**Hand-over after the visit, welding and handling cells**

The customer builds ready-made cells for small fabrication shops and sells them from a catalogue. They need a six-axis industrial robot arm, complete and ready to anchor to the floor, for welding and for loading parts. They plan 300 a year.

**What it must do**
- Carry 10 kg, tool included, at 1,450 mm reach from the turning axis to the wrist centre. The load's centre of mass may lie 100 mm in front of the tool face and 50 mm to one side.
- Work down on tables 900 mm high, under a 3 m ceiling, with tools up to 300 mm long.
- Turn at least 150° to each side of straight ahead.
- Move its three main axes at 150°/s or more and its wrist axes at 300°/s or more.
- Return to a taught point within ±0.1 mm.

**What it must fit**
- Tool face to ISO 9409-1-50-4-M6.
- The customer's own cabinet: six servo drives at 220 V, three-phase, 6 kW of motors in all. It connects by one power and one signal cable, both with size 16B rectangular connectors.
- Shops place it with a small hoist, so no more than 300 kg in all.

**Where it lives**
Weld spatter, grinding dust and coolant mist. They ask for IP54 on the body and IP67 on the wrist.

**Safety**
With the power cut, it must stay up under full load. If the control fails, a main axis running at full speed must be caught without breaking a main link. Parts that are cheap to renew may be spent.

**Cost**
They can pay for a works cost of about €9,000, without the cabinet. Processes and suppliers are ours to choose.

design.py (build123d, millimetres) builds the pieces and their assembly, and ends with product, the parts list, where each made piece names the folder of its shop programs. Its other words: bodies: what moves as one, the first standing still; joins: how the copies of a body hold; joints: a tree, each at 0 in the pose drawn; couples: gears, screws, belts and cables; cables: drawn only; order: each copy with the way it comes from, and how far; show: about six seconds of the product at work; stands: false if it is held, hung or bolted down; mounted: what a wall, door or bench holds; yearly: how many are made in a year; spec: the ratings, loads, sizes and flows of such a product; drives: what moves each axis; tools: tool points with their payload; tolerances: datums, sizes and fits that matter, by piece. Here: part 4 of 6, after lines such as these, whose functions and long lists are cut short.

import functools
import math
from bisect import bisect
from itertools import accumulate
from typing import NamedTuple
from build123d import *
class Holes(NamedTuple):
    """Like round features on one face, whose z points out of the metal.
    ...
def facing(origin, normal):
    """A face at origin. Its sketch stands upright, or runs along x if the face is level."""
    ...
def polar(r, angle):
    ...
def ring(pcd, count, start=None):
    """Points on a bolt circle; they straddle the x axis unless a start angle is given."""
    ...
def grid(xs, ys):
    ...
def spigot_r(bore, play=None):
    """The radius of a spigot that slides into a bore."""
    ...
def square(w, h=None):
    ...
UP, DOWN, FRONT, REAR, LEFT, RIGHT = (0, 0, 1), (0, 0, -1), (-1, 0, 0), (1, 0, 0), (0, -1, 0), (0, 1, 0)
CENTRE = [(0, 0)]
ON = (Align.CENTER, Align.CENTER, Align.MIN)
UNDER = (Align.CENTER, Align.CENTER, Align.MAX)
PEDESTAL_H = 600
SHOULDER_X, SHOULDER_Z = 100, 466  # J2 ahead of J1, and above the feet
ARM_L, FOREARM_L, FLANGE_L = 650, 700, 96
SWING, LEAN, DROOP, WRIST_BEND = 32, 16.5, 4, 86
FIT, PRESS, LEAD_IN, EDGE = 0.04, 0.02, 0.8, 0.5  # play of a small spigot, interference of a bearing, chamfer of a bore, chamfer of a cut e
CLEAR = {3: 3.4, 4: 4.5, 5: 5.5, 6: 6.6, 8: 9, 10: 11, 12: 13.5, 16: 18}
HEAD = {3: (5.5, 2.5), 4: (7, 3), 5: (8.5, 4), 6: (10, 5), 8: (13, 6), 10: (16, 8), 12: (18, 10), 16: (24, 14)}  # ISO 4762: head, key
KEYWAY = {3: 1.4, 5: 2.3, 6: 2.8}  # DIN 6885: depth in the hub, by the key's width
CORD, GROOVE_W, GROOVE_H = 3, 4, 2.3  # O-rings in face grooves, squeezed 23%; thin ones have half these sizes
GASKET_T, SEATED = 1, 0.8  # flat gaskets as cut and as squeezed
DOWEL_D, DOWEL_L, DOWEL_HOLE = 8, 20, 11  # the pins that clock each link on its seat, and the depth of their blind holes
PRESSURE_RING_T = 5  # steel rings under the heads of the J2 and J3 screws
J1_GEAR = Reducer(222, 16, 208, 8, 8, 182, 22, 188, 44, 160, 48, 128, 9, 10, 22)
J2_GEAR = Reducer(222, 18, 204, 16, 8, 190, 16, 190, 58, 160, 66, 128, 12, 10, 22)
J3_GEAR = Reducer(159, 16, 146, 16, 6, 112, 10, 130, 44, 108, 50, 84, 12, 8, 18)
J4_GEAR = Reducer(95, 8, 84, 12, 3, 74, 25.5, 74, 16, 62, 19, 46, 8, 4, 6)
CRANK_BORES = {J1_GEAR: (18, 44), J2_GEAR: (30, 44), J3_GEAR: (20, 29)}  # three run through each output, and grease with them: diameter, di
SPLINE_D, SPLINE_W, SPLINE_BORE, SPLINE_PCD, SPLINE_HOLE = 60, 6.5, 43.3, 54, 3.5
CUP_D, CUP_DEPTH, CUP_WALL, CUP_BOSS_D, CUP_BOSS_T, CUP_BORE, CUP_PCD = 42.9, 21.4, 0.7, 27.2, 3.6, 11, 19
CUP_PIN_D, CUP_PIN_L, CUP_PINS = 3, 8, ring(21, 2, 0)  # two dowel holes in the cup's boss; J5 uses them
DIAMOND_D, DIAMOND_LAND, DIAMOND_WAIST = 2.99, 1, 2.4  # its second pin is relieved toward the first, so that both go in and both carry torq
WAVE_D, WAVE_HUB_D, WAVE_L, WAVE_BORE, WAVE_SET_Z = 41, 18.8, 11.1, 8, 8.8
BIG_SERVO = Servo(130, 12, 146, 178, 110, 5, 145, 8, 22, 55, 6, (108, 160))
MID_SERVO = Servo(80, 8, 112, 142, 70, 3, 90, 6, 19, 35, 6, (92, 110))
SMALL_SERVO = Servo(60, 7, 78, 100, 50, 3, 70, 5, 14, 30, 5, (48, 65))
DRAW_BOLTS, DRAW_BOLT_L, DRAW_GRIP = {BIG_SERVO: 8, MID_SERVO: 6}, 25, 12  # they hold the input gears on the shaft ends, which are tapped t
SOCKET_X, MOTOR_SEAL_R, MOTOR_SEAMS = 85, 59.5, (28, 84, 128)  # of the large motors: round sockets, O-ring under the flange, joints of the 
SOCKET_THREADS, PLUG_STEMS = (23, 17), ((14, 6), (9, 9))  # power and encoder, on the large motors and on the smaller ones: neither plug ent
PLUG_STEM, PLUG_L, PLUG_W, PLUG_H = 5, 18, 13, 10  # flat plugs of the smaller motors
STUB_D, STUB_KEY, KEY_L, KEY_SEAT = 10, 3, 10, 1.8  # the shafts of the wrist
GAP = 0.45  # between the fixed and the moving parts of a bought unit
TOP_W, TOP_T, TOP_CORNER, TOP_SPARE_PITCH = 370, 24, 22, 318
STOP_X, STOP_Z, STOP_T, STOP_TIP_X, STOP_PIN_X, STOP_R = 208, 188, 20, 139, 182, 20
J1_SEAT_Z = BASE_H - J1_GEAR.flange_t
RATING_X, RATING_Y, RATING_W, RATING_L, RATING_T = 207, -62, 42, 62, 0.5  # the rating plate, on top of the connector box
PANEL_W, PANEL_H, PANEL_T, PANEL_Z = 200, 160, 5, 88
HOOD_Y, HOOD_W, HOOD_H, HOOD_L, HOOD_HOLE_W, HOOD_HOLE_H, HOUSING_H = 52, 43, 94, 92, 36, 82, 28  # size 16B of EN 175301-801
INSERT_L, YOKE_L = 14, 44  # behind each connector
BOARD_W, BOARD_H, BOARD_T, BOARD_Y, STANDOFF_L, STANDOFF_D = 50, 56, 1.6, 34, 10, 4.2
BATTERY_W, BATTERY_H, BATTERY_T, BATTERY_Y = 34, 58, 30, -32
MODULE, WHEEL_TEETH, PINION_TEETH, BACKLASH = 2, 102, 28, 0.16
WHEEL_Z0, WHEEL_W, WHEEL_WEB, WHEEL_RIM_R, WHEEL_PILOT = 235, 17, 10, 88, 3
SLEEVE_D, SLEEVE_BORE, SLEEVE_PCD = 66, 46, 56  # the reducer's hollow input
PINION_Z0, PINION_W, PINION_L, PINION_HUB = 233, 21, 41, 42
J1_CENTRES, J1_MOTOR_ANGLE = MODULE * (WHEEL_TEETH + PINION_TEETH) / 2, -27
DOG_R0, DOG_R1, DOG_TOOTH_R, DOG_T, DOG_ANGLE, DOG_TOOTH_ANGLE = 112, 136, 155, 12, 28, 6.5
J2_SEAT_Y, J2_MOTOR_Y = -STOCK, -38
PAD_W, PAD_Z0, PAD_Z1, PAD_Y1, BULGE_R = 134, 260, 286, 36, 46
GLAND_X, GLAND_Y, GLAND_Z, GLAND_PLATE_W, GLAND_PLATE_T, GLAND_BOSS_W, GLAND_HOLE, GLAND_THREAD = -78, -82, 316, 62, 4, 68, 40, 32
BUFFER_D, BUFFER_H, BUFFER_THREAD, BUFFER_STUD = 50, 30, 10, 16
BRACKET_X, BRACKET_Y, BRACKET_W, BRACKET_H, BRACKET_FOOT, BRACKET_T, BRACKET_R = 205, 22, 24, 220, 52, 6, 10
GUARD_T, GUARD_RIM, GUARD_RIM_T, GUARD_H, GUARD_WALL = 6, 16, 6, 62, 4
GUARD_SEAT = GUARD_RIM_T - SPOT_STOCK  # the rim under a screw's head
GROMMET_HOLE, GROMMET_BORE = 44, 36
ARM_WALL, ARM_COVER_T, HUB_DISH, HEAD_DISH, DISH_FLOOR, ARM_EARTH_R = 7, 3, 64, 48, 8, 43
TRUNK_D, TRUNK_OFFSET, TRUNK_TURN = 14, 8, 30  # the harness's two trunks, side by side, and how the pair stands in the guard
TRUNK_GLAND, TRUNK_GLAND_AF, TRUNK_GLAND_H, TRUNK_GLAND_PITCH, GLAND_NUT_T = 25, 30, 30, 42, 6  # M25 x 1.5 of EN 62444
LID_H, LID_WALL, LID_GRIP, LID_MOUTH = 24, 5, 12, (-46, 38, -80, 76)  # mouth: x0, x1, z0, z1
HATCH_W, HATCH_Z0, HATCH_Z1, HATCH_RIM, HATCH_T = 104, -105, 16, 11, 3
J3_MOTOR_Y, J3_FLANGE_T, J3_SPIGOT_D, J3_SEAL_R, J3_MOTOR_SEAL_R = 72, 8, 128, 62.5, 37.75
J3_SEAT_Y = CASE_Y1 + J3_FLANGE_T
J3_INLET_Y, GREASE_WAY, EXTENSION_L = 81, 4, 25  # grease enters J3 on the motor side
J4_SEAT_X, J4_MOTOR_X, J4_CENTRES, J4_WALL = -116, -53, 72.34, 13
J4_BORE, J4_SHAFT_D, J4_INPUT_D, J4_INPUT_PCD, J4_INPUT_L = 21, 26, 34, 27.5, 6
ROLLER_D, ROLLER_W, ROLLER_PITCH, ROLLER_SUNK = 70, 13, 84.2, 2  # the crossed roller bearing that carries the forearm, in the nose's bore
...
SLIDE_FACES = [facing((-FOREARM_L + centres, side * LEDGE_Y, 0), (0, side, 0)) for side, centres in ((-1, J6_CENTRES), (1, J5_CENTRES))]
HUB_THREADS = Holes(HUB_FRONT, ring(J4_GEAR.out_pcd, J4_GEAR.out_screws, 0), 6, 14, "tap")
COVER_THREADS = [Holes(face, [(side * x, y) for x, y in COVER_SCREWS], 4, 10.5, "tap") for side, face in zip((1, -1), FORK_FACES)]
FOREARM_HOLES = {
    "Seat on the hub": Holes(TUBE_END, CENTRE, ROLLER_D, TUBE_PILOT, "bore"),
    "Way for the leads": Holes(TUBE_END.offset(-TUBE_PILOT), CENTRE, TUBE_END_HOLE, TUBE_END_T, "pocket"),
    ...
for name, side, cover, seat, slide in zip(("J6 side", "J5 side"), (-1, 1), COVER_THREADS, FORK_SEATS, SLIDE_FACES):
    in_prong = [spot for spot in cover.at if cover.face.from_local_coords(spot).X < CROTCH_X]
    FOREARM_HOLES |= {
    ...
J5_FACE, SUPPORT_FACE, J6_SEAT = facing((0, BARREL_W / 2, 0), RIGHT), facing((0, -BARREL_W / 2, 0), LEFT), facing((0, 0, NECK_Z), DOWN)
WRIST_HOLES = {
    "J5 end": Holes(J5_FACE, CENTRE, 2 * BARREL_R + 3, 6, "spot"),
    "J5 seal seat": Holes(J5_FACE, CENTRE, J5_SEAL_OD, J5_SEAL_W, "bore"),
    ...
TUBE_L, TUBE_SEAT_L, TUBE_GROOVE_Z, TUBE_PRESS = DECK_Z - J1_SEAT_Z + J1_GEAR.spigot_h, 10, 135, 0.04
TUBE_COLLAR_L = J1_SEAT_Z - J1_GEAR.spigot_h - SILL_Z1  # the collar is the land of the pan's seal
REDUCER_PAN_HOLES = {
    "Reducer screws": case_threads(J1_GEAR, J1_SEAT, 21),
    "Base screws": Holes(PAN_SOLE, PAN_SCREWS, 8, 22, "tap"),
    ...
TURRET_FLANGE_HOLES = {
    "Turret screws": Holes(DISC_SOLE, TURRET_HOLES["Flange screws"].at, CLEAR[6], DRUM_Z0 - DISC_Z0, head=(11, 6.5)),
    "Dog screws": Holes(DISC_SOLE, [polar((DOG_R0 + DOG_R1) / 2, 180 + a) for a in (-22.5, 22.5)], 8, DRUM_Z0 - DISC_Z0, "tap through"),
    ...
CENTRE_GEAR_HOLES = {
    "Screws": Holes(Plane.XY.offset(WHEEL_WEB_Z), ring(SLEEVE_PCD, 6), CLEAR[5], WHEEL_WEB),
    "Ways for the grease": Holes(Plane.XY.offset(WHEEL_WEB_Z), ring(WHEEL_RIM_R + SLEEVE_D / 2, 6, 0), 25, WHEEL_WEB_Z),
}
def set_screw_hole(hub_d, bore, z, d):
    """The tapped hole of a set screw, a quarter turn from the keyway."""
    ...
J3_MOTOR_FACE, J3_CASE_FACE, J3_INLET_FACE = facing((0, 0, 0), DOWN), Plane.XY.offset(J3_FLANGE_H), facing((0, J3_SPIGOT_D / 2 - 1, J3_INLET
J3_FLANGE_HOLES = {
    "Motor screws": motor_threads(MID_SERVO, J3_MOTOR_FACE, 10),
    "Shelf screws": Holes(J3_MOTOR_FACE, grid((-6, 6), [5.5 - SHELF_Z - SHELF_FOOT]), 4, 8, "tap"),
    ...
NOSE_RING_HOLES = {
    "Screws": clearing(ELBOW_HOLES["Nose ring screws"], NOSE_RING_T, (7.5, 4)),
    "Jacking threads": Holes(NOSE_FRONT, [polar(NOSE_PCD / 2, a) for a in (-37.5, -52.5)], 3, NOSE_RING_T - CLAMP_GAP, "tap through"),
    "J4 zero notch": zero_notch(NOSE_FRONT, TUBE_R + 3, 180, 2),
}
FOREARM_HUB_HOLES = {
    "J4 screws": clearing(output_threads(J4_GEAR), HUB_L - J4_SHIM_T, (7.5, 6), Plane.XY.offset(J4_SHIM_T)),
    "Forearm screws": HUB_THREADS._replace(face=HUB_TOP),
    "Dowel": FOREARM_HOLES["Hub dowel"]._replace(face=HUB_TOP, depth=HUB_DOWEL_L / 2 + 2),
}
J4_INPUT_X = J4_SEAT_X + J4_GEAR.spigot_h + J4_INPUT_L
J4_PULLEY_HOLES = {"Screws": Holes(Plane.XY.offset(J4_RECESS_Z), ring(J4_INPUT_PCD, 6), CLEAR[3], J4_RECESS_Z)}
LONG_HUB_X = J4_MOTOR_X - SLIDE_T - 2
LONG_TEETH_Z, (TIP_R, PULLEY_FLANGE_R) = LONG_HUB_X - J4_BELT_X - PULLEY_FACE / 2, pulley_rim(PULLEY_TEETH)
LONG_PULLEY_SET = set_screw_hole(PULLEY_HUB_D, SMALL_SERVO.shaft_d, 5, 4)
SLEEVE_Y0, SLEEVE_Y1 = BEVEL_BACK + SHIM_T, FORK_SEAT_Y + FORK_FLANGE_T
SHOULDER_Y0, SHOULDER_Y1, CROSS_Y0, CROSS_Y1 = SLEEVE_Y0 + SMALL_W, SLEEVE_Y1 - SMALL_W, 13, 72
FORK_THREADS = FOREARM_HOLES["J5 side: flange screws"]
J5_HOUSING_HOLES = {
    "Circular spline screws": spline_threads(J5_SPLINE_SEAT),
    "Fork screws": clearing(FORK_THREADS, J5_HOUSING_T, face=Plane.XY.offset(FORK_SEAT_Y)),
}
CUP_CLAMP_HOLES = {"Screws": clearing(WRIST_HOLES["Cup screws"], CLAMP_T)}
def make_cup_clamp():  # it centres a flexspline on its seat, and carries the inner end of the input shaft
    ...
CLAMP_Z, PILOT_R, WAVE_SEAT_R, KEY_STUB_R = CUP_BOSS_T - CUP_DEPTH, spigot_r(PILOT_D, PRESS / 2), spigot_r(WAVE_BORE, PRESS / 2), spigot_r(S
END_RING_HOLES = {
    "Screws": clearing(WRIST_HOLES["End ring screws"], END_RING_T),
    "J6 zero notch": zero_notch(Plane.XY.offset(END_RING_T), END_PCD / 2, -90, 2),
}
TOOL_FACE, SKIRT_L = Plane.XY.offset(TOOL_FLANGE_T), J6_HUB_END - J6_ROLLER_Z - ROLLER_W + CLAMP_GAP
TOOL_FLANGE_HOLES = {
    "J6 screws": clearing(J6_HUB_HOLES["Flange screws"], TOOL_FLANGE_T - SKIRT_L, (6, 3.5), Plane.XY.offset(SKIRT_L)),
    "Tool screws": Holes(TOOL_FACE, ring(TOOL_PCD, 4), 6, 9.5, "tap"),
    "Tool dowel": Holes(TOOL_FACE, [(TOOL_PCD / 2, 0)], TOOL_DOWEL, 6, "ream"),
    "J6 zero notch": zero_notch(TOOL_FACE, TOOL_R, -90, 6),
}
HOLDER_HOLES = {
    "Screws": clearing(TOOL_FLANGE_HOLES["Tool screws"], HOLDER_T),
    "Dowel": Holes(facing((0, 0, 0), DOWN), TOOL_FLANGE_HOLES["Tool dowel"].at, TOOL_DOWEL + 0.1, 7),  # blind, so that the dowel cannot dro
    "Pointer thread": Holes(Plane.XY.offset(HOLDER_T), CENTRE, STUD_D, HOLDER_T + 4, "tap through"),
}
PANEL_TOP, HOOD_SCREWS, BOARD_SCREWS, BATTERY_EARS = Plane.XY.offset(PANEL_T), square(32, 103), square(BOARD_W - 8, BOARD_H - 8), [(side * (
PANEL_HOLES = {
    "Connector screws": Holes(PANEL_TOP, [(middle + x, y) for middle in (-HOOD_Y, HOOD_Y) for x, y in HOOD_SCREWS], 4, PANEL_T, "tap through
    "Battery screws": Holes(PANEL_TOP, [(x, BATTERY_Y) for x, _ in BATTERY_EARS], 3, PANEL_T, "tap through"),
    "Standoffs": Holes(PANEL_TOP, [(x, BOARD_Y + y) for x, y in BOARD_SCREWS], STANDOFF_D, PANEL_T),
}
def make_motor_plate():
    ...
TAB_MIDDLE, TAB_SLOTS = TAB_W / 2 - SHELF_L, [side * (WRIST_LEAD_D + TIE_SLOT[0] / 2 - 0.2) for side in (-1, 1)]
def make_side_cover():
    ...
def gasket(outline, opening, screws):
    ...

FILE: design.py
# ==== Bought reducers and motors


def carrier_outline(gear, gap=0):
    """The half section of a reducer's output, with the race of its main bearing."""
    rear, race, out = 0.4 * gear.spigot_d + gap, (2 * gear.out_d + gear.body_d) / 6 + gap, spigot_r(gear.out_d) + gap
    z0, z1 = 0.3 * gear.body_h - gap, 0.7 * gear.body_h + gap
    return [(0, -gear.spigot_h), (rear, -gear.spigot_h), (rear, z0), (race, z0), (race, z1), (out, z1), (out, gear.out_h - EDGE), (out - EDGE, gear.out_h), (0, gear.out_h)]


def input_outline(d, z0, z1, gap=0, cam=True):
    """The half section of a reducer's input shaft, with its cam; or of an input gear, which has none."""
    r = d / 2 + gap
    return [(0, z0 - gap), (r, z0 - gap), *([(r, 2 - gap), (r + 4, 2 - gap), (r + 4, 8 + gap), (r, 8 + gap)] if cam else []), (r, z1 + gap), (0, z1 + gap)]


# The input shafts: diameter, from, to
J1_INPUT = SLEEVE_D - FIT, TUBE_SEAT_L + 1 - J1_GEAR.spigot_h, WHEEL_Z0 + WHEEL_PILOT - J1_SEAT_Z
J2_INPUT, J3_INPUT, J4_INPUT = (40, -J2_GEAR.spigot_h, 40), (34, -J3_GEAR.spigot_h, 28), (J4_SHAFT_D, J4_SEAT_X - J4_INPUT_X, J4_GEAR.out_h + 1)
J1_INPUT_THREADS = Holes(Plane.XY.offset(J1_INPUT[2]), ring(SLEEVE_PCD, 6), 5, 10, "tap through")
J4_INPUT_THREADS = Holes(facing((0, 0, J4_INPUT[1]), DOWN), ring(J4_INPUT_PCD, 6), 3, 4.5, "tap through")


def make_reducer_case(gear):
    spigot, body, flange = spigot_r(gear.spigot_d), spigot_r(gear.body_d), gear.flange_d / 2
    rear = [(0, -gear.spigot_h), (spigot, -gear.spigot_h), (spigot, 0)]
    with BuildPart() as case:
        revolve(half(broken([*rear, (flange, 0), (flange, gear.flange_t), (body, gear.flange_t), (body, gear.body_h), (0, gear.body_h)])), Axis.Z)
        revolve(half(carrier_outline(gear, GAP)), Axis.Z, mode=Mode.SUBTRACT)
        add(cutters(clearing(case_threads(gear, Plane.XY, 0), gear.flange_t)), mode=Mode.SUBTRACT)
    return case.part


def make_reducer_output(gear, shaft, bore=0, cam=True):
    face = Plane.XY.offset(gear.out_h)
    with BuildPart() as output:
        revolve(half(carrier_outline(gear)), Axis.Z)
        revolve(half(input_outline(*shaft, GAP, cam)), Axis.Z, mode=Mode.SUBTRACT)
        add(cutters(output_threads(gear)), mode=Mode.SUBTRACT)
        if gear in CRANK_BORES:
            d, r = CRANK_BORES[gear]
            add(cutters(output_dowel(gear, face), Holes(face, ring(2 * r, 3), d, gear.out_h + gear.spigot_h), Holes(face, CENTRE, bore, gear.out_h + gear.spigot_h)), mode=Mode.SUBTRACT)
    return output.part


def make_hollow_input(shaft, bore, threads, flange=0):
    with BuildPart() as sleeve:
        revolve(half(input_outline(*shaft)), Axis.Z)
        if flange:
            extrude(Pos(0, 0, shaft[1]) * Face(Wire.make_circle(spigot_r(flange))), J4_INPUT_L - GAP)
        Hole(bore / 2)
        add(cutters(threads), mode=Mode.SUBTRACT)
    return sleeve.part


def make_input_gear(shaft, servo, shaft_end):
    """It bottoms on the end of the motor's shaft, where its draw bolt holds it."""
    _, z0, z1 = shaft
    bolt = DRAW_BOLTS[servo]
    with BuildPart() as gear:
        revolve(half(broken(input_outline(*shaft, cam=False))), Axis.Z)
        with BuildSketch(Plane.XY.offset(z0)):
            Circle(servo.shaft_d / 2)
            Rectangle(servo.shaft_d / 2 + KEYWAY[servo.key], servo.key, align=(Align.MIN, Align.CENTER))
        extrude(amount=shaft_end - z0, mode=Mode.SUBTRACT)
        with Locations((0, 0, z1)):
            CounterBoreHole(CLEAR[bolt] / 2, HEAD[bolt][0] / 2 + 0.5, z1 - shaft_end - DRAW_GRIP)
    return gear.part


def key_on(d, key, z0, z1):
    """A parallel key that stands out of a shaft toward +x."""
    return Solid.extrude(Plane((0, 0, 0), UP, REAR) * wrapped([(z0 + key / 2, 0, key / 2 - 0.01), (z1 - key / 2, 0, key / 2 - 0.01)]), (d / 2 + KEYWAY[key] - 0.25, 0, 0))


WAVE_SETS = [Holes(facing((x * WAVE_HUB_D / 2, y * WAVE_HUB_D / 2, WAVE_SET_Z), (x, y, 0)), CENTRE, 3, (WAVE_HUB_D - WAVE_BORE) / 2 + 0.5, "tap through") for x, y, _ in (REAR, LEFT)]


def make_circular_spline():
    with BuildPart() as spline:
        revolve(half(broken([(SPLINE_BORE / 2, 0), (spigot_r(SPLINE_D, PRESS), 0), (spigot_r(SPLINE_D, PRESS), SPLINE_W), (SPLINE_BORE / 2, SPLINE_W)], 0.3)), Axis.Z)
        with Locations(*spline_threads(Plane.XY).at):
            Hole(SPLINE_HOLE / 2)
    return spline.part


def make_flexspline():
    r, boss, floor = CUP_D / 2, CUP_BOSS_D / 2, 0.3 - CUP_DEPTH
    with BuildPart() as cup:
        revolve(half([(CUP_BORE / 2, -CUP_DEPTH), (boss, -CUP_DEPTH), (boss, floor), (r - 2, floor), (r - 0.2, floor + 1.8), (r - 0.2, -0.5), (r, 0), (r, SPLINE_W), (r - CUP_WALL, SPLINE_W),
                      (r - CUP_WALL, floor + 2), (r - 2.2, floor + 0.5), (boss, floor + 0.5), (boss, CLAMP_Z), (CUP_BORE / 2, CLAMP_Z)]), Axis.Z)
        with Locations(*ring(CUP_PCD, 6)):
            Hole(SPLINE_HOLE / 2)
        with Locations(*CUP_PINS):
            Hole((CUP_PIN_D + PRESS) / 2)
    return cup.part


def make_wave_generator():
    with BuildPart() as wave:
        revolve(half(broken([(WAVE_BORE / 2, 0), (WAVE_D / 2, 0), (WAVE_D / 2, SPLINE_W - 0.3), (WAVE_HUB_D / 2, SPLINE_W - 0.3), (WAVE_HUB_D / 2, WAVE_L), (WAVE_BORE / 2, WAVE_L)], 0.2)), Axis.Z)
        add(cutters(*WAVE_SETS), mode=Mode.SUBTRACT)
    return wave.part


def make_friction_shim():
    with BuildPart() as shim:
        with BuildSketch():
            Circle(CLAMP_D / 2)
            Circle(CUP_BORE / 2 + 0.05, mode=Mode.SUBTRACT)
            with Locations(*ring(CUP_PCD, 6), *CUP_PINS):
                Circle(SPLINE_HOLE / 2, mode=Mode.SUBTRACT)
        extrude(amount=GRIP_SHIM_T)
    return shim.part


def make_circlip():  # DIN 471, as it sits in its groove
    r, lug, gap = CLIP_GROOVE / 2, 3.2, 1.8
    with BuildPart() as clip:
        with BuildSketch():
            with Locations((0, 0.3)):
                Circle(r + 1.2)
            Rectangle(gap + 4.8, r + lug, align=(Align.CENTER, Align.MAX))
            Circle(r + lug, mode=Mode.INTERSECT)
            Circle(r, mode=Mode.SUBTRACT)
            Rectangle(gap, 2 * r, align=(Align.CENTER, Align.MAX), mode=Mode.SUBTRACT)
            with Locations(*grid((-2.1, 2.1), [-5.4])):
                Circle(0.6, mode=Mode.SUBTRACT)
        extrude(amount=CLIP_T)
    return clip.part


def draw_thread(servo):
    return [Holes(facing((0, 0, -servo.shaft_l), DOWN), CENTRE, DRAW_BOLTS[servo], 16, "tap through")] if servo in DRAW_BOLTS else []


def rotor_outline(servo, gap=0):
    r, drum, top = servo.shaft_d / 2 - 0.01 + gap, servo.frame / 4 + gap, 0.6 * servo.body_l
    return [(0, -servo.shaft_l), (r, -servo.shaft_l), (r, 16 - gap), (drum, 16 - gap), (drum, top - 12 + gap), (r, top - 12 + gap), (r, top + gap), (0, top + gap)]


def socket_faces(servo):
    return [facing((SOCKET_X if servo is BIG_SERVO else servo.frame / 2, 0, z), REAR) for z in servo.sockets]


def make_servo_stator(servo):
    w, notch = servo.frame, 0.115 * servo.frame
    with BuildPart() as stator:
        with BuildSketch():
            RectangleRounded(w, w, w / 12)
            with PolarLocations(servo.pcd / 2, 4, 45):
                Circle(CLEAR[servo.thread] / 2, mode=Mode.SUBTRACT)
        extrude(amount=servo.flange_t)
        Cylinder(spigot_r(servo.spigot_d), servo.spigot_h, align=UNDER)

        # the frame, with a channel down each corner for the screws
        with BuildSketch(Plane.XY.offset(servo.flange_t)):
            Rectangle(w, w)
            with PolarLocations((servo.pcd - HEAD[servo.thread][0]) / 2 - 0.7 + notch, 4, 45):
                Circle(notch, mode=Mode.SUBTRACT)
            if servo is BIG_SERVO:
                with Locations(*square(w, 68), *square(68, w)):
                    Circle(2, mode=Mode.SUBTRACT)
        extrude(amount=servo.body_l - servo.flange_t)

        # the encoder's cap
        with Locations((0, 0, servo.body_l)):
            Cylinder(0.43 * w, servo.length - servo.body_l, align=ON)
        fillet(stator.edges().group_by(Axis.Z)[-1], w / 30)

        # on the large motors: the seams of end shield and brake, and the cap's rim with its four screws
        if servo is BIG_SERVO:
            with BuildSketch(*[Plane.XY.offset(z) for z in MOTOR_SEAMS]):
                Rectangle(w + 2, w + 2)
                Rectangle(w - 1.6, w - 1.6, mode=Mode.SUBTRACT)
            extrude(amount=1, mode=Mode.SUBTRACT)
            with Locations((0, 0, servo.body_l)):
                Cylinder(w / 2 - 1, 4, align=ON)
            with BuildSketch(Plane.XY.offset(servo.body_l + 4)):
                with PolarLocations(w / 2 - 5, 4, 45):
                    Circle(2.75)
                    RegularPolygon(1.4, 6, mode=Mode.SUBTRACT)
            extrude(amount=3)

        # the sockets
        for face, d, (long, wide) in zip(socket_faces(servo), SOCKET_THREADS, PLUG_STEMS):
            if servo is BIG_SERVO:
                extrude(face.offset(-10) * panel(-15, 15, -15, 15, 3), -30)
                extrude(face * Face(Wire.make_circle(d / 2)), -10)
            else:
                extrude(face * panel(-long / 2, long / 2, -wide / 2, wide / 2, 1), -PLUG_STEM, mode=Mode.SUBTRACT)
        revolve(half(rotor_outline(servo, GAP)), Axis.Z, mode=Mode.SUBTRACT)
    return stator.part


def make_servo_rotor(servo):
    with BuildPart() as rotor:
        revolve(half(broken(rotor_outline(servo))), Axis.Z)
        add(key_on(servo.shaft_d, servo.key, 2 - servo.shaft_l, -servo.spigot_h - 6))
        for hole in cutters(*draw_thread(servo)):
            add(hole, mode=Mode.SUBTRACT)
    return rotor.part


ELBOW_PLUG_H, ELBOW_PLUG_L = 20, 34


def make_elbow_plug(d, lead):
    """It screws on a socket of thread d, and grips a lead of diameter `lead`."""
    r = d / 2
    with BuildPart() as plug:
        revolve(half(broken([(r, -8), (r + 3, -8), (r + 3, 6), (r, 6), (r, ELBOW_PLUG_H), (0, ELBOW_PLUG_H), (0, 0), (r, 0)], 1)), Axis.Z)
        tail = broken([(0, -r - 1), (r + 0.5, -r - 1), (r + 0.5, ELBOW_PLUG_L - 12), (r + 2, ELBOW_PLUG_L - 12), (r + 2, ELBOW_PLUG_L - 3), (r - 2, ELBOW_PLUG_L),
                       (lead / 2, ELBOW_PLUG_L), (lead / 2, ELBOW_PLUG_L - 10), (0, ELBOW_PLUG_L - 10)], 1)
        add(spun(tail, Plane((0, 0, ELBOW_PLUG_H), UP, REAR)))
    return plug.part


def make_flat_plug(long, wide):
    with BuildPart() as plug:
        extrude(panel(-PLUG_L / 2, PLUG_L / 2, -PLUG_W / 2, PLUG_W / 2, 2), PLUG_H)
        extrude(panel(-long / 2, long / 2, -wide / 2 - PRESS, wide / 2 + PRESS, 1), -PLUG_STEM)
    return plug.part


# ==== Bought transmission parts

PULLEY_TEETH_Z = PULLEY_HUB_L + PULLEY_FLANGE_T
PULLEY_L, BELT_Y = PULLEY_TEETH_Z + PULLEY_FACE + PULLEY_FLANGE_T, PULLEY_Y + PULLEY_TEETH_Z + PULLEY_FACE / 2
MITRE_SET, J5_PULLEY_SET = set_screw_hole(BEVEL_HUB, STUB_D, BEVEL_BACK - 5, 4), set_screw_hole(2 * TIP_R, STUB_D, PULLEY_FACE / 2, 4)


def pulley_set(bore):
    return set_screw_hole(PULLEY_HUB_D, bore, PULLEY_HUB_L / 2, 4)


def make_pulley(bore, key):
    top = PULLEY_TEETH_Z + PULLEY_FACE
    with BuildPart() as pulley:
        revolve(half([(bore / 2, 0), (PULLEY_HUB_D / 2, 0), (PULLEY_HUB_D / 2, PULLEY_HUB_L), (PULLEY_FLANGE_R, PULLEY_HUB_L), (PULLEY_FLANGE_R, PULLEY_TEETH_Z), (TIP_R, PULLEY_TEETH_Z),
                      (TIP_R, top), (PULLEY_FLANGE_R, top), (PULLEY_FLANGE_R, PULLEY_L), (bore / 2, PULLEY_L)]), Axis.Z)
        add(pulley_grooves(PULLEY_TEETH, PULLEY_TEETH_Z, top), mode=Mode.SUBTRACT)
        add([keyway(bore, key), *cutters(pulley_set(bore))], mode=Mode.SUBTRACT)
    return pulley.part


def make_wrist_pulley():
    """It has no flanges, so that the slackened belt slides on from the side."""
    with BuildPart() as pulley:
        revolve(half([(STUB_D / 2, 0), (PULLEY_HUB_D / 2, 0), (PULLEY_HUB_D / 2, PULLEY_HUB_L), (TIP_R, PULLEY_HUB_L), (TIP_R, PULLEY_L), (STUB_D / 2, PULLEY_L)]), Axis.Z)
        add(pulley_grooves(PULLEY_TEETH, PULLEY_HUB_L, PULLEY_L), mode=Mode.SUBTRACT)
        add([keyway(STUB_D, STUB_KEY), *cutters(pulley_set(STUB_D))], mode=Mode.SUBTRACT)
    return pulley.part


def make_j5_pulley():
    """It has neither flanges nor hub."""
    with BuildPart() as pulley:
        revolve(half([(STUB_D / 2, 0), (TIP_R, 0), (TIP_R, PULLEY_FACE), (STUB_D / 2, PULLEY_FACE)]), Axis.Z)
        add(pulley_grooves(PULLEY_TEETH, 0, PULLEY_FACE), mode=Mode.SUBTRACT)
        add([keyway(STUB_D, STUB_KEY), *cutters(J5_PULLEY_SET)], mode=Mode.SUBTRACT)
    return pulley.part


def belt_teeth(teeth, centres):
    r1, r2 = pitch_radius(teeth), pitch_radius(PULLEY_TEETH)
    return round(wrapped([(0, 0, r1), (centres, 0, r2)]).outer_wire().length / BELT_PITCH)


def make_belt(teeth, centres):
    """A toothed belt round a pulley at the origin and a motor's pulley on the x axis."""
    r1, r2, count = pitch_radius(teeth), pitch_radius(PULLEY_TEETH), belt_teeth(teeth, centres)
    slant = math.asin((r1 - r2) / centres)
    wrap, run = r1 * (math.pi / 2 + slant), centres * math.cos(slant)

    def point(s, depth):
        """The point that lies s along the belt from the far side of the first pulley, and depth inside the pitch line."""
        side, s = math.copysign(1, s), abs(s)
        turn = min(s, wrap) / r1 + max(s - wrap - run, 0) / r2
        share = min(max(s - wrap, 0) / run, 1)
        r = r1 + (r2 - r1) * share - depth
        return centres * share - r * math.cos(turn), side * r * math.sin(turn)

    tooth = [(-1.35, BELT_LAND), (-0.7, BELT_LAND + BELT_TOOTH), (0.7, BELT_LAND + BELT_TOOTH), (1.35, BELT_LAND)]
    with BuildPart() as belt:
        with BuildSketch():
            add(wrapped([(0, 0, r1 + BELT_BACK), (centres, 0, r2 + BELT_BACK)]))
            add(Face(Wire.make_polygon([point((k - count // 2) * BELT_PITCH + s, depth) for k in range(count) for s, depth in tooth][::-1])), mode=Mode.SUBTRACT)
        extrude(amount=BELT_W / 2, both=True)
    return belt.part


def make_mitre_gear():
    """The apex of its cone is the origin, and a gap lies toward +x."""
    r, virtual = BEVEL_MODULE * BEVEL_TEETH / 2, BEVEL_TEETH * math.sqrt(2)
    toe = 1 - BEVEL_FACE / (r * math.sqrt(2))

    def heel(height, share=1):
        return share * (r + height / math.sqrt(2)), share * (r - height / math.sqrt(2))

    flank = [(radius - BEVEL_MODULE * virtual / 2, radius * math.radians(180 / virtual - angle)) for radius, angle in involute(virtual, BEVEL_MODULE)]
    flank.append((flank[-1][0] + 0.4, flank[-1][1] + 0.3))
    ends = [Wire.make_polygon([(heel(h, share)[0], share * w, heel(h, share)[1]) for h, w in flank + [(h, -w) for h, w in flank[::-1]]]) for share in (toe - 0.08, 1.08)]
    front, back = heel(-2.4, toe), heel(-3)
    with BuildPart() as gear:
        revolve(half([(STUB_D / 2, front[1]), front, heel(BEVEL_MODULE, toe), heel(BEVEL_MODULE), back, (BEVEL_HUB / 2, back[1]), (BEVEL_HUB / 2, BEVEL_BACK), (STUB_D / 2, BEVEL_BACK)]), Axis.Z)
        with PolarLocations(0, BEVEL_TEETH):
            add(Solid.make_loft(ends, True), mode=Mode.SUBTRACT)
        add([keyway(STUB_D, STUB_KEY), *cutters(MITRE_SET)], mode=Mode.SUBTRACT)
    return gear.part


def make_key():
    with BuildPart() as key:
        with BuildSketch():
            SlotOverall(KEY_L, STUB_KEY)
        extrude(amount=STUB_KEY)
    return key.part


def make_ring(bore, outside, width, edge=0.3):
    """A washer, or one ring of a ball bearing."""
    with BuildPart() as washer:
        revolve(half(broken([(bore / 2, 0), (outside / 2, 0), (outside / 2, width), (bore / 2, width)], edge)), Axis.Z)
    return washer.part


def make_thin_ring(seat, other):
    """One ring of a thin ball bearing of the wrist, by its own seat and that of the other ring."""
    r = (seat + other) / 4 + math.copysign(0.05, seat - other)
    edge = SUPPORT_W / 4 - (0.05 if seat > other else 0)
    race = [(r - 0.8, 0), (r - 0.8, edge), (r + 0.8, edge), (r + 0.8, SUPPORT_W - edge), (r - 0.8, SUPPORT_W - edge), (r - 0.8, SUPPORT_W)]
    with BuildPart() as bearing:
        revolve(half([*race, (seat / 2, SUPPORT_W), (seat / 2, 0)]), Axis.Z)
        chamfer(bearing.edges().filter_by(GeomType.CIRCLE).filter_by(lambda e: abs(e.radius - seat / 2) < 0.01), 0.3)
    return bearing.part


def make_roller_ring(seat, pitch):
    """One ring of a crossed roller bearing."""
    r, middle, vee = pitch / 2 + math.copysign(0.25, seat - pitch), ROLLER_W / 2, 3.46
    crest = r + vee if seat > pitch else r + vee + 0.4
    with BuildPart() as bearing:
        revolve(half([(r, 0), (r, middle - vee), (crest, middle), (r, middle + vee), (r, ROLLER_W), (seat / 2, ROLLER_W), (seat / 2, 0)]), Axis.Z)
        chamfer(bearing.edges().filter_by(GeomType.CIRCLE).filter_by(lambda e: abs(e.radius - seat / 2) < 0.01), 0.65)
    return bearing.part


# ==== Bought seals and fittings


def make_shaft_seal(d, outside, width):
    r, h = d / 2, (outside - d) / 2
    lip = [(0.22, 0), (0.93, 0), (1, 0.1), (1, 0.9), (0.93, 1), (0.74, 1), (0.72, 0.28), (0.34, 0.28), (0.4, 0.7), (0.3, 0.95), (0.2, 0.95), (0, 0.72), (0.2, 0.28)]
    with BuildPart() as seal:
        revolve(half([(r + a * h, b * width) for a, b in lip]), Axis.Z)
    return seal.part


def make_o_ring(bore, cord=CORD):
    with BuildPart() as seal:
        Torus((bore + cord) / 2, cord / 2)
    return seal.part


def ways(holes):
    """The holes (x, y, diameter) that cables take through a bush."""
    return [Pos(x, y, -100) * Solid.make_cylinder(d / 2, 200) for x, y, d in holes]


def trunk_holes(angle, grip=0.5):
    return [(*polar(side * TRUNK_OFFSET, angle), TRUNK_D - grip) for side in (-1, 1)]


def make_grommet(hole, sheet, holes, squeeze=0):
    neck, rim = (hole + squeeze) / 2, hole / 2 + 2.5
    with BuildPart() as grommet:
        revolve(half(broken([(0, -2.5), (rim, -2.5), (rim, 0), (neck, 0), (neck, sheet), (rim, sheet), (rim, sheet + 2.5), (0, sheet + 2.5)], 0.8)), Axis.Z)
        add(ways(holes), mode=Mode.SUBTRACT)
    return grommet.part


def make_plug(hole, depth, rim, barb, holes=()):
    """A soft plug with a low head, and two barbs that stand proud of its hole; with holes, a bush for cables."""
    r = hole / 2
    barbs = [p for z in (0, 0.4 * depth) for p in ((r, z - depth), (r + barb, z - 0.7 * depth), (r, z - 0.7 * depth))]
    with BuildPart() as plug:
        revolve(half([(0, -depth), *barbs, (r, 0), (r + rim, 0), (r + rim, 1), (r + rim - EDGE, 1.5), (0, 1.5)]), Axis.Z)
        if holes:
            add(ways(holes), mode=Mode.SUBTRACT)
    return plug.part


def make_buffer(d, height):
    with BuildPart() as buffer:
        Cylinder(d / 2, height, align=ON)
        fillet(buffer.edges().group_by(Axis.Z)[-1], 4)
        Cylinder(BUFFER_THREAD / 2, BUFFER_STUD, align=UNDER)
    return buffer.part


def hexagon(across_flats):
    return Face(Wire.make_polygon(ring(across_flats / math.cos(math.pi / 6), 6)))


def make_grease_nipple():
    with BuildPart() as nipple:
        revolve(half([(0, -5.5), (2.4, -5.5), (3, -4.9), (3, 3), (2.45, 4.4), (2.45, 5.8), (3.25, 6.8), (3.25, 7.9), (1.6, 10.5), (0, 10.5)]), Axis.Z)
        extrude(hexagon(7), 3)
    return nipple.part


def make_nipple_extension():
    with BuildPart() as extension:
        extrude(hexagon(9), EXTENSION_L)
        Cylinder(3, 5.5, align=UNDER)
        with Locations((0, 0, EXTENSION_L)):
            CounterBoreHole(1.5, 3, 8)
    return extension.part


GLAND_STUB = 9


def make_gland(thread, bore, across_flats, height):
    r = across_flats / 2
    with BuildPart() as gland:
        revolve(half([(bore / 2, -GLAND_STUB), (thread / 2, -GLAND_STUB), (thread / 2, 0), (r - 2, 0), (r - 2, height - 4), (r - 5, height), (bore / 2, height)]), Axis.Z)
        for z0, z1 in ((0, 0.22), (0.42, 0.72)):
            extrude(Pos(0, 0, z0 * height) * (hexagon(across_flats) - Face(Wire.make_circle(bore / 2))), (z1 - z0) * height)
    return gland.part


def make_supply_gland():
    """A gland that ends in a saddle clamp, with a screw through each ear."""
    ear, level = SUPPLY_D / 2 + 8, SUPPLY_GLAND_H + 4
    with BuildPart() as gland:
        add(make_gland(HOOD_ENTRY, SUPPLY_D, 42, SUPPLY_GLAND_H))
        with BuildSketch(Plane.XY.offset(SUPPLY_GLAND_H)):
            Circle(SUPPLY_D / 2 + 3)
            RectangleRounded(9, 2 * ear + 9, 2)
            Circle(SUPPLY_D / 2, mode=Mode.SUBTRACT)
        extrude(amount=8)
        with Locations(*[facing((0, side * ear, level), FRONT) for side in (-1, 1)]):
            Cylinder(3.5, 7.5, align=ON)
            Cylinder(2, 9, align=UNDER)
    return gland.part


def make_lock_nut():
    with BuildPart() as nut:
        extrude(hexagon(TRUNK_GLAND_AF + 2), GLAND_NUT_T)
        Hole(TRUNK_GLAND / 2)
    return nut.part


TURRET_GLAND_H, TURRET_LEADS = 26, [(x, y, 9 if y > 0 else 7) for x, y in square(10)]


def make_turret_gland():
    with BuildPart() as gland:
        revolve(half(broken([(0, -GLAND_STUB), (GLAND_THREAD / 2, -GLAND_STUB), (GLAND_THREAD / 2, 0), (24, 0), (24, 8), (22.5, 8), (22.5, TURRET_GLAND_H), (0, TURRET_GLAND_H)], 1.4)), Axis.Z)
        add(ways(TURRET_LEADS), mode=Mode.SUBTRACT)
    return gland.part


HOOD_ENTRY, SUPPLY_D, SUPPLY_GLAND_H = 37, 24, 40  # Pg 29


def make_connector_housing():
    with BuildPart() as housing:
        with BuildSketch():
            RectangleRounded(HOOD_W, 114, 4)
            with Locations(*HOOD_SCREWS):
                Circle(CLEAR[4] / 2, mode=Mode.SUBTRACT)
        extrude(amount=4)
        extrude(panel(-HOOD_W / 2, HOOD_W / 2, -HOOD_H / 2, HOOD_H / 2, 4), HOUSING_H)
        extrude(panel(-17, 17, -39, 39, 2), -INSERT_L)  # the insert with its contacts

        # the yoke, to which the cables are tied
        extrude([panel(x - 1, x + 1, -10, 10, 0.5) for x in (-15, 15)], -INSERT_L - YOKE_L, dir=UP)
        extrude(Pos(0, 0, -INSERT_L - YOKE_L) * (panel(-16, 16, -33.5, 33.5, 3) - panel(-7.2, 7.2, -31.5, 31.5, 7)), 8, dir=UP)
        with Locations(*[facing((side * HOOD_W / 2, y, 16), (side, 0, 0)) for side in (-1, 1) for y in (-24, 24)]):
            Cylinder(4, 4, align=ON)  # pins of the two latches
    return housing.part


def make_connector_gasket():
    return gasket(panel(-HOOD_W / 2, HOOD_W / 2, -57, 57, 4), panel(-HOOD_HOLE_W / 2, HOOD_HOLE_W / 2, -HOOD_HOLE_H / 2, HOOD_HOLE_H / 2, 2), Holes(Plane.XY, HOOD_SCREWS, 4, GASKET_T))


def make_connector_hood():
    with BuildPart() as hood:
        loft([Pos(0, 0, z) * panel(-HOOD_W / 2, HOOD_W / 2, -h / 2, h / 2, 4) for z, h in ((HOUSING_H, HOOD_H), (HOUSING_H + 16, HOOD_H), (HOOD_L, HOOD_H - 14))], ruled=True)
        with Locations((0, 0, HOOD_L)):
            Hole(HOOD_ENTRY / 2, GLAND_STUB + 3)
    return hood.part


TAG_T, TAG_L, TAG_R = 0.8, 16, 2  # DIN 46234, 6-2.5
SERRATED_T = 0.7  # DIN 6798 A, pressed flat


def make_ring_terminal():
    with BuildPart() as tag:
        with BuildSketch():
            Circle(5.5)
            Rectangle(12, 3.4, align=(Align.MIN, Align.CENTER))
            Circle(3.25, mode=Mode.SUBTRACT)
        extrude(amount=TAG_T)
        add(spun([(0, 11), (TAG_R, 11), (TAG_R, TAG_L), (0, TAG_L)], facing((0, 0, TAG_R + 0.05), REAR)))
    return tag.part

def make_inline_connector():
    with BuildPart() as pair:
        Box(INLINE_L, INLINE_W, INLINE_W, align=ON)
        fillet(pair.edges().filter_by(Axis.X), 2)
    return pair.part


def make_cable_tie(w):  # round a connector or a bundle of that width, and through the shelf
    with BuildPart() as tie:
        with BuildSketch():
            add(panel(-w / 2 - TIE_T, w / 2 + TIE_T, -SHELF_T - TIE_T, w + TIE_T, TIE_T))
            with Locations((0, (w - SHELF_T) / 2)):
                Rectangle(w, w + SHELF_T, mode=Mode.SUBTRACT)
            with Locations((0, w + TIE_T + 2)):
                RectangleRounded(8, 6, 1)
        extrude(amount=TIE_W / 2, both=True)
    return tie.part


def make_loop_tie():  # round the two trunks, behind the elbow
    with BuildPart() as tie:
        with BuildSketch():
            SlotCenterToCenter(TRUNK_D, TRUNK_D + 2 * TIE_T)
            SlotCenterToCenter(TRUNK_D, TRUNK_D, mode=Mode.SUBTRACT)
            with Locations((0, TRUNK_D / 2 + TIE_T + 2)):
                RectangleRounded(8, 6, 1)
        extrude(amount=TIE_W / 2, both=True)
    return tie.part


def make_rating_plate():
    with BuildPart() as plate:
        with BuildSketch():
            RectangleRounded(RATING_W, RATING_L, 2)
        extrude(amount=RATING_T)
    return plate.part


def make_battery_box():
    with BuildPart() as box:
        extrude(panel(-BATTERY_W / 2, BATTERY_W / 2, -BATTERY_H / 2, BATTERY_H / 2, 3), BATTERY_T)
        with BuildSketch():
            SlotCenterToCenter(BATTERY_W + 8, 8)
            with Locations(*BATTERY_EARS):
                Circle(CLEAR[3] / 2, mode=Mode.SUBTRACT)
        extrude(amount=3)
    return box.part


# ==== Fasteners


@functools.cache
def make_screw(d, length):
    head, key = HEAD[d]
    with BuildPart() as screw:
        revolve(half([(0, -length), (0.39 * d, -length), (d / 2, 0.11 * d - length), (d / 2, 0), (head / 2, 0), (head / 2, 0.9 * d), (head / 2 - 0.1 * d, d), (0, d)]), Axis.Z)
        extrude(Pos(0, 0, d) * hexagon(key), -0.55 * d, mode=Mode.SUBTRACT)
    return screw.part


def make_button_screw(d):  # ISO 7380, 8 long
    r, h = d / 2 + 2.25, 0.55 * d
    with BuildPart() as screw:
        revolve(half([(0, -8), (d / 2 - 0.6, -8), (d / 2, -7.4), (d / 2, 0), (r, 0), (r, 0.15 * h), (0.9 * r, 0.4 * h), (0.625 * (d - 2), h), (0, h)]), Axis.Z)
        extrude(Pos(0, 0, h) * hexagon(d - 2), -0.6 * h, mode=Mode.SUBTRACT)
    return screw.part


@functools.cache
def make_set_screw(d, length):
    with BuildPart() as screw:
        revolve(half([(0, -length), (0.39 * d, -length), (d / 2, 0.11 * d - length), (d / 2, 0), (0, 0)]), Axis.Z)
        extrude(hexagon(d / 2), -0.4 * length, mode=Mode.SUBTRACT)
    return screw.part


def make_dowel(d, length):
    with BuildPart() as dowel:
        Cylinder(d / 2, length, align=ON)
        chamfer(dowel.edges().filter_by(GeomType.CIRCLE), d / 10)
    return dowel.part


def make_diamond_pin():
    r, shank = DIAMOND_D / 2, CUP_PIN_L - CUP_BOSS_T
    with BuildPart() as pin:
        with Locations((0, 0, shank)):
            Cylinder(r, CUP_BOSS_T, align=ON)
        chamfer(pin.edges().sort_by(Axis.Z)[-1], CUP_PIN_D / 10)
        with BuildSketch(Plane.XY.offset(shank)):
            Polygon((DIAMOND_LAND / 2, r), (DIAMOND_WAIST / 2, 0), (DIAMOND_LAND / 2, -r), (r + 1, -r), (r + 1, r), align=None)
            mirror(about=Plane.YZ)
        extrude(amount=CUP_BOSS_T, mode=Mode.SUBTRACT)
        add(make_dowel(CUP_PIN_D + PRESS / 2, shank))
    return pin.part


# ==== Where things stand

B0 = Pos(0, 0, PEDESTAL_H)
L1 = B0 * Rot(0, 0, SWING)
L2 = L1 * Pos(-SHOULDER_X, 0, SHOULDER_Z) * Rot(0, LEAN, 0)
L3 = L2 * Pos(0, 0, ARM_L) * Rot(0, -LEAN - DROOP, 0)
WRIST_TILT = 90 - WRIST_BEND
L5 = L3 * Pos(-FOREARM_L, 0, 0) * Rot(0, WRIST_TILT, 0)


def on(frame, face, lift=0):
    return frame * face.offset(lift).location


def seats(frame, holes, lift=0):
    """The places of the fasteners in a table of holes, `lift` above its face."""
    return [on(frame, holes.face, lift) * Pos(x, y) for x, y in holes.at]


def under(place):
    """The place of a gasket on a face, drawn into it by half of its squeeze."""
    return place * Pos(0, 0, (SEATED - GASKET_T) / 2)


def set_seat(frame, hole, bore, length):
    """The place of a set screw whose tip bears on the shaft."""
    return on(frame, hole.face, bore / 2 + length - hole.face.origin.Y)


PEDESTAL_TOP, PANEL = B0 * Pos(0, 0, -TOP_T), on(B0, PANEL_FACE, SEATED)
EARTH, ARM_EARTH = on(B0, EARTH_FACE) * Rot(0, 0, 180), seats(L2, ARM_HOLES["Earth screw"])[0] * Rot(0, 0, 90)
HOODS, PANEL_BACK = [PANEL * Pos(y, 0, PANEL_T + SEATED) for y in (-HOOD_Y, HOOD_Y)], PANEL * Rot(0, 180, 0)
BOARD, BATTERY = PANEL_BACK * Pos(0, BOARD_Y, STANDOFF_L - PANEL_T), PANEL_BACK * Pos(0, BATTERY_Y)

J1_CASE, J1_OUT, J1_IN = on(B0, J1_SEAT), on(L1, J1_SEAT), on(L1, J1_SEAT) * Rot(0, 0, J1_MOTOR_ANGLE)
J1_TUBE, J1_WHEEL, J1_MOTOR = J1_OUT * Pos(0, 0, -J1_GEAR.spigot_h), L1 * Pos(0, 0, WHEEL_Z0) * Rot(0, 0, J1_MOTOR_ANGLE), on(L1, J1_MOTOR_FACE)
TUBE_MOUTHS = J1_TUBE * Pos(0, 0, -TUBE_COLLAR_L) * Rot(180, 0, 0), J1_TUBE * Pos(0, 0, TUBE_L)
J1_ROTOR = J1_MOTOR * Rot(0, 0, J1_MOTOR_ANGLE + 180 / PINION_TEETH)
J1_PINION, BRACKET = J1_ROTOR * Pos(0, 0, PINION_Z0 - PAD_Z1), L1 * Pos(BRACKET_X, BRACKET_Y, PAD_Z1)

J2_CASE, J2_OUT = on(L1, J2_SEAT), on(L2, facing((0, J2_SEAT_Y, 0), RIGHT))
J2_MOTOR, J2_ROTOR = (on(L1, Plane(J2_MOTOR_FACE.origin, side, LEFT)) for side in (DOWN, FRONT))
GUARD, TURRET_GLAND = on(L1, DUCT_FACE, SEATED), on(L1, GLAND_FACE, SEATED + GLAND_PLATE_T)

J3_CASE, J3_OUT, J3_MOUNT = on(L3, facing((0, J3_SEAT_Y, 0), RIGHT)), on(L2, facing((0, J3_SEAT_Y, ARM_L), RIGHT)), on(L3, facing((0, J3_MOTOR_Y, 0), RIGHT))
J3_MOTOR, J3_ROTOR = (on(L3, Plane((0, J3_MOTOR_Y, 0), side, LEFT)) for side in (UP, FRONT))
OUTLET, HATCH, NOSE, PEG_SEAT = on(L2, OUTLET_FACE), on(L3, HATCH_FACE, SEATED), on(L3, NOSE_FACE), on(L3, PEG_FACE)
J3_INLET, SHELF = on(J3_MOUNT, J3_INLET_FACE), L3 * Pos(0, J3_MOTOR_Y, SHELF_Z) * Rot(0, 0, 90)
INLINES = [L3 * Pos(0, y, SHELF_Z + SHELF_T) for y in INLINE_YS]
LEAD_TIE, LINER_MOUTH = L3 * Plane((TAB_X - SHELF_T, J3_MOTOR_Y + TAB_MIDDLE, TAB_TIE_Z), RIGHT, UP).location, on(L3, facing((LINER_X1, 0, 0), REAR))
LOOP_TIES = [L3 * Plane(at, across, ahead).location for at, across, ahead in (((266, 96, -98), (-3, -1, 1), (3, -8, 1)), ((250, 2, -22), LEFT, (-3, 0, 4)))]
FOREARM_BEARING = on(L3, ROLLER_SEAT)

J4_CASE, J4_PLATE, J4_WHEEL = on(L3, J4_SEAT), on(L3, J4_SLIDE_FACE), on(L3, facing((J4_INPUT_X, 0, 0), REAR))
J4_MOTOR, J4_ROTOR = (on(L3, Plane((J4_MOTOR_X, 0, -J4_CENTRES), side, REAR)) for side in (LEFT, UP))
J4_DRIVER, J4_HUB = on(L3, Plane((LONG_HUB_X, 0, -J4_CENTRES), UP, FRONT)), J4_CASE * Pos(0, 0, J4_GEAR.out_h)

J6_PLATE, J5_PLATE = (on(L3, face) for face in SLIDE_FACES)
J5_MOTOR, J5_ROTOR = (on(L3, Plane(SLIDE_FACES[1].origin, side, LEFT)) for side in (UP, REAR))
J6_MOTOR, J6_ROTOR = (on(L3, Plane(SLIDE_FACES[0].origin, side, RIGHT)) for side in (UP, REAR))
J5_SIDE, J6_SIDE = (on(L3, Plane((-FOREARM_L, 0, 0), REAR, side)) for side in (RIGHT, LEFT))  # from the wrist centre into each cheek
CHEEKS = [on(L3, face) * Rot(0, 0, turn) for face, turn in zip(FORK_FACES, (0, 180))]
J5_WHEEL, J5_DRIVER = J5_SIDE * Pos(0, 0, J5_PULLEY_Y), J5_SIDE * Pos(J5_CENTRES, 0, J5_PULLEY_Y - PULLEY_TEETH_Z)
J6_WHEEL, J6_DRIVER = (J6_SIDE * Pos(x, 0, PULLEY_Y) for x in (0, J6_CENTRES))
J6_AXIS, J6_CASE = on(L5, facing((0, 0, 0), DOWN)), on(L5, J6_SEAT)
J6_MITRE, J6_BEARING, END = J6_AXIS * Rot(0, 0, 180 / BEVEL_TEETH - WRIST_TILT), J6_AXIS * Pos(0, 0, J6_ROLLER_Z), J6_CASE * Pos(0, 0, BLACK_RING_T)
J5_WAVE, J5_CUP = J5_SIDE * Pos(0, 0, J5_SPLINE_Y), on(L5, facing((0, J5_SPLINE_Y, 0), RIGHT))
J6_WAVE, J6_CUP = (frame * Pos(0, 0, J6_SPLINE_Z) * Rot(180, 0, 0) for frame in (J6_MITRE, J6_AXIS))
WAVES, CUPS, TOOL = (J5_WAVE, J6_WAVE), (J5_CUP, J6_CUP), J6_BEARING * Pos(0, 0, ROLLER_W)
CLAMPS, SHAFT_BEARINGS = [cup * Pos(0, 0, CLAMP_Z) for cup in CUPS], ((J6_SIDE, SLEEVE_Y0), (J6_SIDE, SHOULDER_Y1), (J5_SIDE, J5_INPUT_Y))
WAVE_SCREWS = [on(wave, hole.face, (WAVE_BORE - WAVE_HUB_D) / 2 + 5 - flat) for wave in WAVES for hole, flat in zip(WAVE_SETS, (WAVE_FLAT, 0))]
TOOL_SEAT = on(TOOL, TOOL_FACE)

ELBOW_PLUGS = [on(motor, face) * Rot(0, 0, turn) for motor, turns in ((J1_MOTOR, (0, 90)), (J2_MOTOR, (0, 0))) for face, turn in zip(socket_faces(BIG_SERVO), turns)]
FLAT_PLUGS = [on(motor, face) for motor, servo in ((J3_MOTOR, MID_SERVO), (J4_MOTOR, SMALL_SERVO), (J5_MOTOR, SMALL_SERVO), (J6_MOTOR, SMALL_SERVO)) for face in socket_faces(servo)]


# The dowels of the links: the piece that each is pressed into, with retaining compound; its body; its place
DOWELS = [(piece, body, place) for piece, body, frame, holes in (
    ("Top plate", "base", PEDESTAL_TOP, TOP_HOLES["Foot dowels"]), ("Turret flange", "turret", L1, TURRET_FLANGE_HOLES["Dog dowels"]), ("Turret flange", "turret", L1, TURRET_FLANGE_HOLES["Turret dowel"]),
    *[(f"{joint} reducer output", body, frame, output_dowel(gear, Plane.XY.offset(gear.out_h))) for joint, body, frame, gear in (
        ("J1", "turret", J1_OUT, J1_GEAR), ("J2", "lower arm", J2_OUT, J2_GEAR), ("J3", "lower arm", J3_OUT, J3_GEAR))]) for place in seats(frame, holes, -DOWEL_L / 2)]
CUP_PIN_SEATS = seats(L5, WRIST_HOLES["Cup pins"], CUP_BOSS_T - CUP_PIN_L)


def motor_seats(motor, servo):
    return seats(motor, motor_threads(servo, Plane.XY, 0), servo.flange_t)


# Socket cap screws, class 12.9, by the job they do: body, thread, length, places
# All but the earth screws go in with medium thread locker, as do studs, nipples and plugs; it also seals the threads that run through a wall.
# The seats of the three cycloidal outputs get a bead of flange sealant round each screw hole, and the two seats in the fork one round the bore.
SCREWS = {
    "Foot bolt": ("base", 16, 50, seats(B0, BASE_HOLES["Foot bolts"], 3)),
    "J1 case screw": ("base", 8, 35, seats(B0, REDUCER_PAN_HOLES["Reducer screws"], J1_GEAR.flange_t)),
    "Pan screw": ("base", 8, 35, seats(B0, BASE_HOLES["Pan screw faces"])),
    "Stop bolt": ("base", 12, 40, seats(B0, BASE_HOLES["Stop bolt"], STOP_T + 2.5)),
    "Connector plate screw": ("base", 5, 16, seats(B0, BASE_HOLES["Connector plate screws"], SEATED + PANEL_T)),
    "Earth screw": ("base", 6, 10, [EARTH * Pos(0, 0, TAG_T + SERRATED_T)]),
    "Arm earth screw": ("lower arm", 6, 10, [ARM_EARTH * Pos(0, 0, TAG_T + SERRATED_T)]),
    "Connector screw": ("base", 4, 10, seats(PANEL, PANEL_HOLES["Connector screws"], SEATED + 4)),
    "Board screw": ("base", 3, 8, [BOARD * Pos(x, y, BOARD_T) for x, y in BOARD_SCREWS]),
    "Battery screw": ("base", 3, 8, [BATTERY * Pos(x, y, 3) for x, y in BATTERY_EARS]),
    "J1 carrier screw": ("turret", 10, 35, seats(L1, TURRET_FLANGE_HOLES["Carrier screws"])),
    "Centre gear screw": ("J1 input", 5, 16, seats(J1_WHEEL, CENTRE_GEAR_HOLES["Screws"])),
    "Turret screw": ("turret", 6, 20, seats(L1, TURRET_FLANGE_HOLES["Turret screws"], -6.5)),
    "Dog screw": ("turret", 8, 25, seats(L1, TURRET_FLANGE_HOLES["Dog screws"], DOG_T)),
    "J1 motor screw": ("turret", 8, 25, motor_seats(J1_MOTOR, BIG_SERVO)),
    "Bracket screw": ("turret", 5, 16, seats(L1, TURRET_HOLES["Bracket screws"], BRACKET_T)),
    "Gland plate screw": ("turret", 5, 12, seats(L1, TURRET_HOLES["Gland plate screws"], SEATED + GLAND_PLATE_T)),
    "J2 case screw": ("turret", 8, 35, seats(L1, TURRET_HOLES["J2 reducer screws"], J2_GEAR.flange_t)),
    "J2 motor screw": ("turret", 8, 20, motor_seats(J2_MOTOR, BIG_SERVO)),
    "J2 draw bolt": ("J2 rotor", DRAW_BOLTS[BIG_SERVO], DRAW_BOLT_L, seats(J2_ROTOR, *draw_thread(BIG_SERVO), DRAW_GRIP)),
    "J3 draw bolt": ("J3 rotor", DRAW_BOLTS[MID_SERVO], DRAW_BOLT_L, seats(J3_ROTOR, *draw_thread(MID_SERVO), DRAW_GRIP)),
    "Guard plate screw": ("turret", 6, 16, seats(L1, TURRET_HOLES["Guard screws"], SEATED + GUARD_T)),
    "Guard cover screw": ("turret", 5, 12, seats(GUARD, GUARD_PLATE_HOLES["Cover screws"], SEATED + GUARD_SEAT)),
    "J2 carrier screw": ("lower arm", 10, 40, seats(L2, ARM_HOLES["J2 screws"], PRESSURE_RING_T)),
    "J3 carrier screw": ("lower arm", 8, 30, seats(L2, ARM_HOLES["J3 screws"], PRESSURE_RING_T)),
    "Hub cover screw": ("lower arm", 5, 12, seats(L2, ARM_HOLES["Hub cover screws"], ARM_COVER_T)),
    "Head cover screw": ("lower arm", 5, 12, seats(L2, ARM_HOLES["Head cover screws"], ARM_COVER_T)),
    "Zero mark screw": ("lower arm", 5, 8, seats(L2, ARM_HOLES["Zero mark thread"])),
    "J3 motor screw": ("elbow", 6, 16, motor_seats(J3_MOTOR, MID_SERVO)),
    "Shelf screw": ("elbow", 4, 8, seats(J3_MOUNT, J3_FLANGE_HOLES["Shelf screws"], SHELF_T)),
    "J3 case screw": ("elbow", 6, 40, seats(L3, ELBOW_HOLES["J3 reducer screws"], J3_FLANGE_T + J3_GEAR.flange_t)),
    "J4 case screw": ("elbow", 3, 16, seats(L3, ELBOW_HOLES["J4 reducer screws"], J4_GEAR.flange_t)),
    "J4 pulley screw": ("J4 input", 3, 12, seats(J4_WHEEL, J4_PULLEY_HOLES["Screws"])),
    "J4 motor screw": ("elbow", 5, 12, motor_seats(J4_MOTOR, SMALL_SERVO)),
    "J4 plate screw": ("elbow", 4, 12, seats(L3, ELBOW_HOLES["J4 motor plate screws"], SLIDE_T)),
    "Nose ring screw": ("elbow", 4, 20, seats(NOSE, NOSE_RING_HOLES["Screws"], -4)),
    "Lid screw": ("elbow", 4, 20, seats(L3, ELBOW_HOLES["Lid screws"], SEATED + LID_GRIP)),
    "Hatch screw": ("elbow", 4, 10, seats(L3, ELBOW_HOLES["Hatch screws"], SEATED + HATCH_T)),
    "J4 output screw": ("forearm", 4, 35, seats(J4_HUB, FOREARM_HUB_HOLES["J4 screws"], -6)),
    "Forearm screw": ("forearm", 6, 25, seats(L3, HUB_THREADS, TUBE_END_T + 1.6)),
    "J5 case screw": ("forearm", 3, 20, seats(L3, FORK_THREADS, J5_HOUSING_T + J5_CAP_T)),
    "J5 spline screw": ("forearm", 3, 14, seats(J5_SIDE, J5_HOUSING_HOLES["Circular spline screws"], SPLINE_W)),
    "Sleeve screw": ("forearm", 3, 12, seats(L3, FOREARM_HOLES["J6 side: flange screws"], FORK_FLANGE_T)),
    "J5 motor screw": ("forearm", 5, 12, motor_seats(J5_MOTOR, SMALL_SERVO)),
    "J6 motor screw": ("forearm", 5, 12, motor_seats(J6_MOTOR, SMALL_SERVO)),
    "J5 plate screw": ("forearm", 4, 12, seats(L3, FOREARM_HOLES["J5 side: motor plate screws"], SLIDE_T)),
    "J6 plate screw": ("forearm", 4, 12, seats(L3, FOREARM_HOLES["J6 side: motor plate screws"], SLIDE_T)),
    "J5 cover screw": ("forearm", 4, 16, seats(L3, COVER_THREADS[1], SEATED + COVER_T - 5)),
    "J6 cover screw": ("forearm", 4, 16, seats(L3, COVER_THREADS[0], SEATED + COVER_T - 5)),
    "Top cover screw": ("forearm", 4, 10, seats(L3, FOREARM_HOLES["Top cover screws"], SEATED + TOP_COVER_T - 4)),
    "J5 output screw": ("wrist", 3, 16, seats(CLAMPS[0], CUP_CLAMP_HOLES["Screws"])),
    "J6 spline screw": ("wrist", 3, 14, seats(L5, WRIST_HOLES["Circular spline screws"], SPLINE_W)),
    "J6 output screw": ("flange", 3, 16, seats(CLAMPS[1], CUP_CLAMP_HOLES["Screws"])),
    "End ring screw": ("wrist", 3, 30, seats(END, END_RING_HOLES["Screws"])),
    "Tool flange screw": ("flange", 3, 16, seats(TOOL, TOOL_FLANGE_HOLES["J6 screws"], -3.5)),
    "Tool screw": ("flange", 6, 18, seats(TOOL_SEAT, HOLDER_HOLES["Screws"])),
}
# Set screws in the hubs: body, place
SET_SCREWS = [("J4 rotor", set_seat(J4_DRIVER, LONG_PULLEY_SET, SMALL_SERVO.shaft_d, 5)),
              *[(body, set_seat(hub, pulley_set(SMALL_SERVO.shaft_d), SMALL_SERVO.shaft_d, 5)) for body, hub in (("J5 rotor", J5_DRIVER), ("J6 rotor", J6_DRIVER))],
              ("J5 input", set_seat(J5_WHEEL, J5_PULLEY_SET, STUB_D, 5)), ("J6 cross shaft", set_seat(J6_WHEEL, pulley_set(STUB_D), STUB_D, 5)),
              *[(body, set_seat(hub, MITRE_SET, STUB_D, 5)) for body, hub in (("J6 cross shaft", J6_SIDE), ("J6 input", J6_MITRE))]]


def screws(name):
    _, d, length, places = SCREWS[name]
    return [(place, make_screw(d, length)) for place in places]


if __name__ == "__main__":
    big_stator, big_rotor, small_stator, small_rotor = (make(servo) for servo in (BIG_SERVO, SMALL_SERVO) for make in (make_servo_stator, make_servo_rotor))
    housing, hood, supply_gland, trunk_gland = make_connector_housing(), make_connector_hood(), make_supply_gland(), make_gland(TRUNK_GLAND, TRUNK_D, TRUNK_GLAND_AF, TRUNK_GLAND_H)
    guard_grommet = make_grommet(GROMMET_HOLE, GUARD_T, trunk_holes(180 - TRUNK_TURN), squeeze=1)
    motor_plate, side_cover, mitre, key = make_motor_plate(), make_side_cover(), make_mitre_gear(), make_key()
    power_plug, encoder_plug = (make_elbow_plug(d, lead) for d, lead in zip(SOCKET_THREADS, (9, 7)))
    flat_power_plug, flat_encoder_plug = (make_flat_plug(*stem) for stem in PLUG_STEMS)

    spline, flexspline, wave, cup_clamp, friction_shim, circlip = make_circular_spline(), make_flexspline(), make_wave_generator(), make_cup_clamp(), make_friction_shim(), make_circlip()
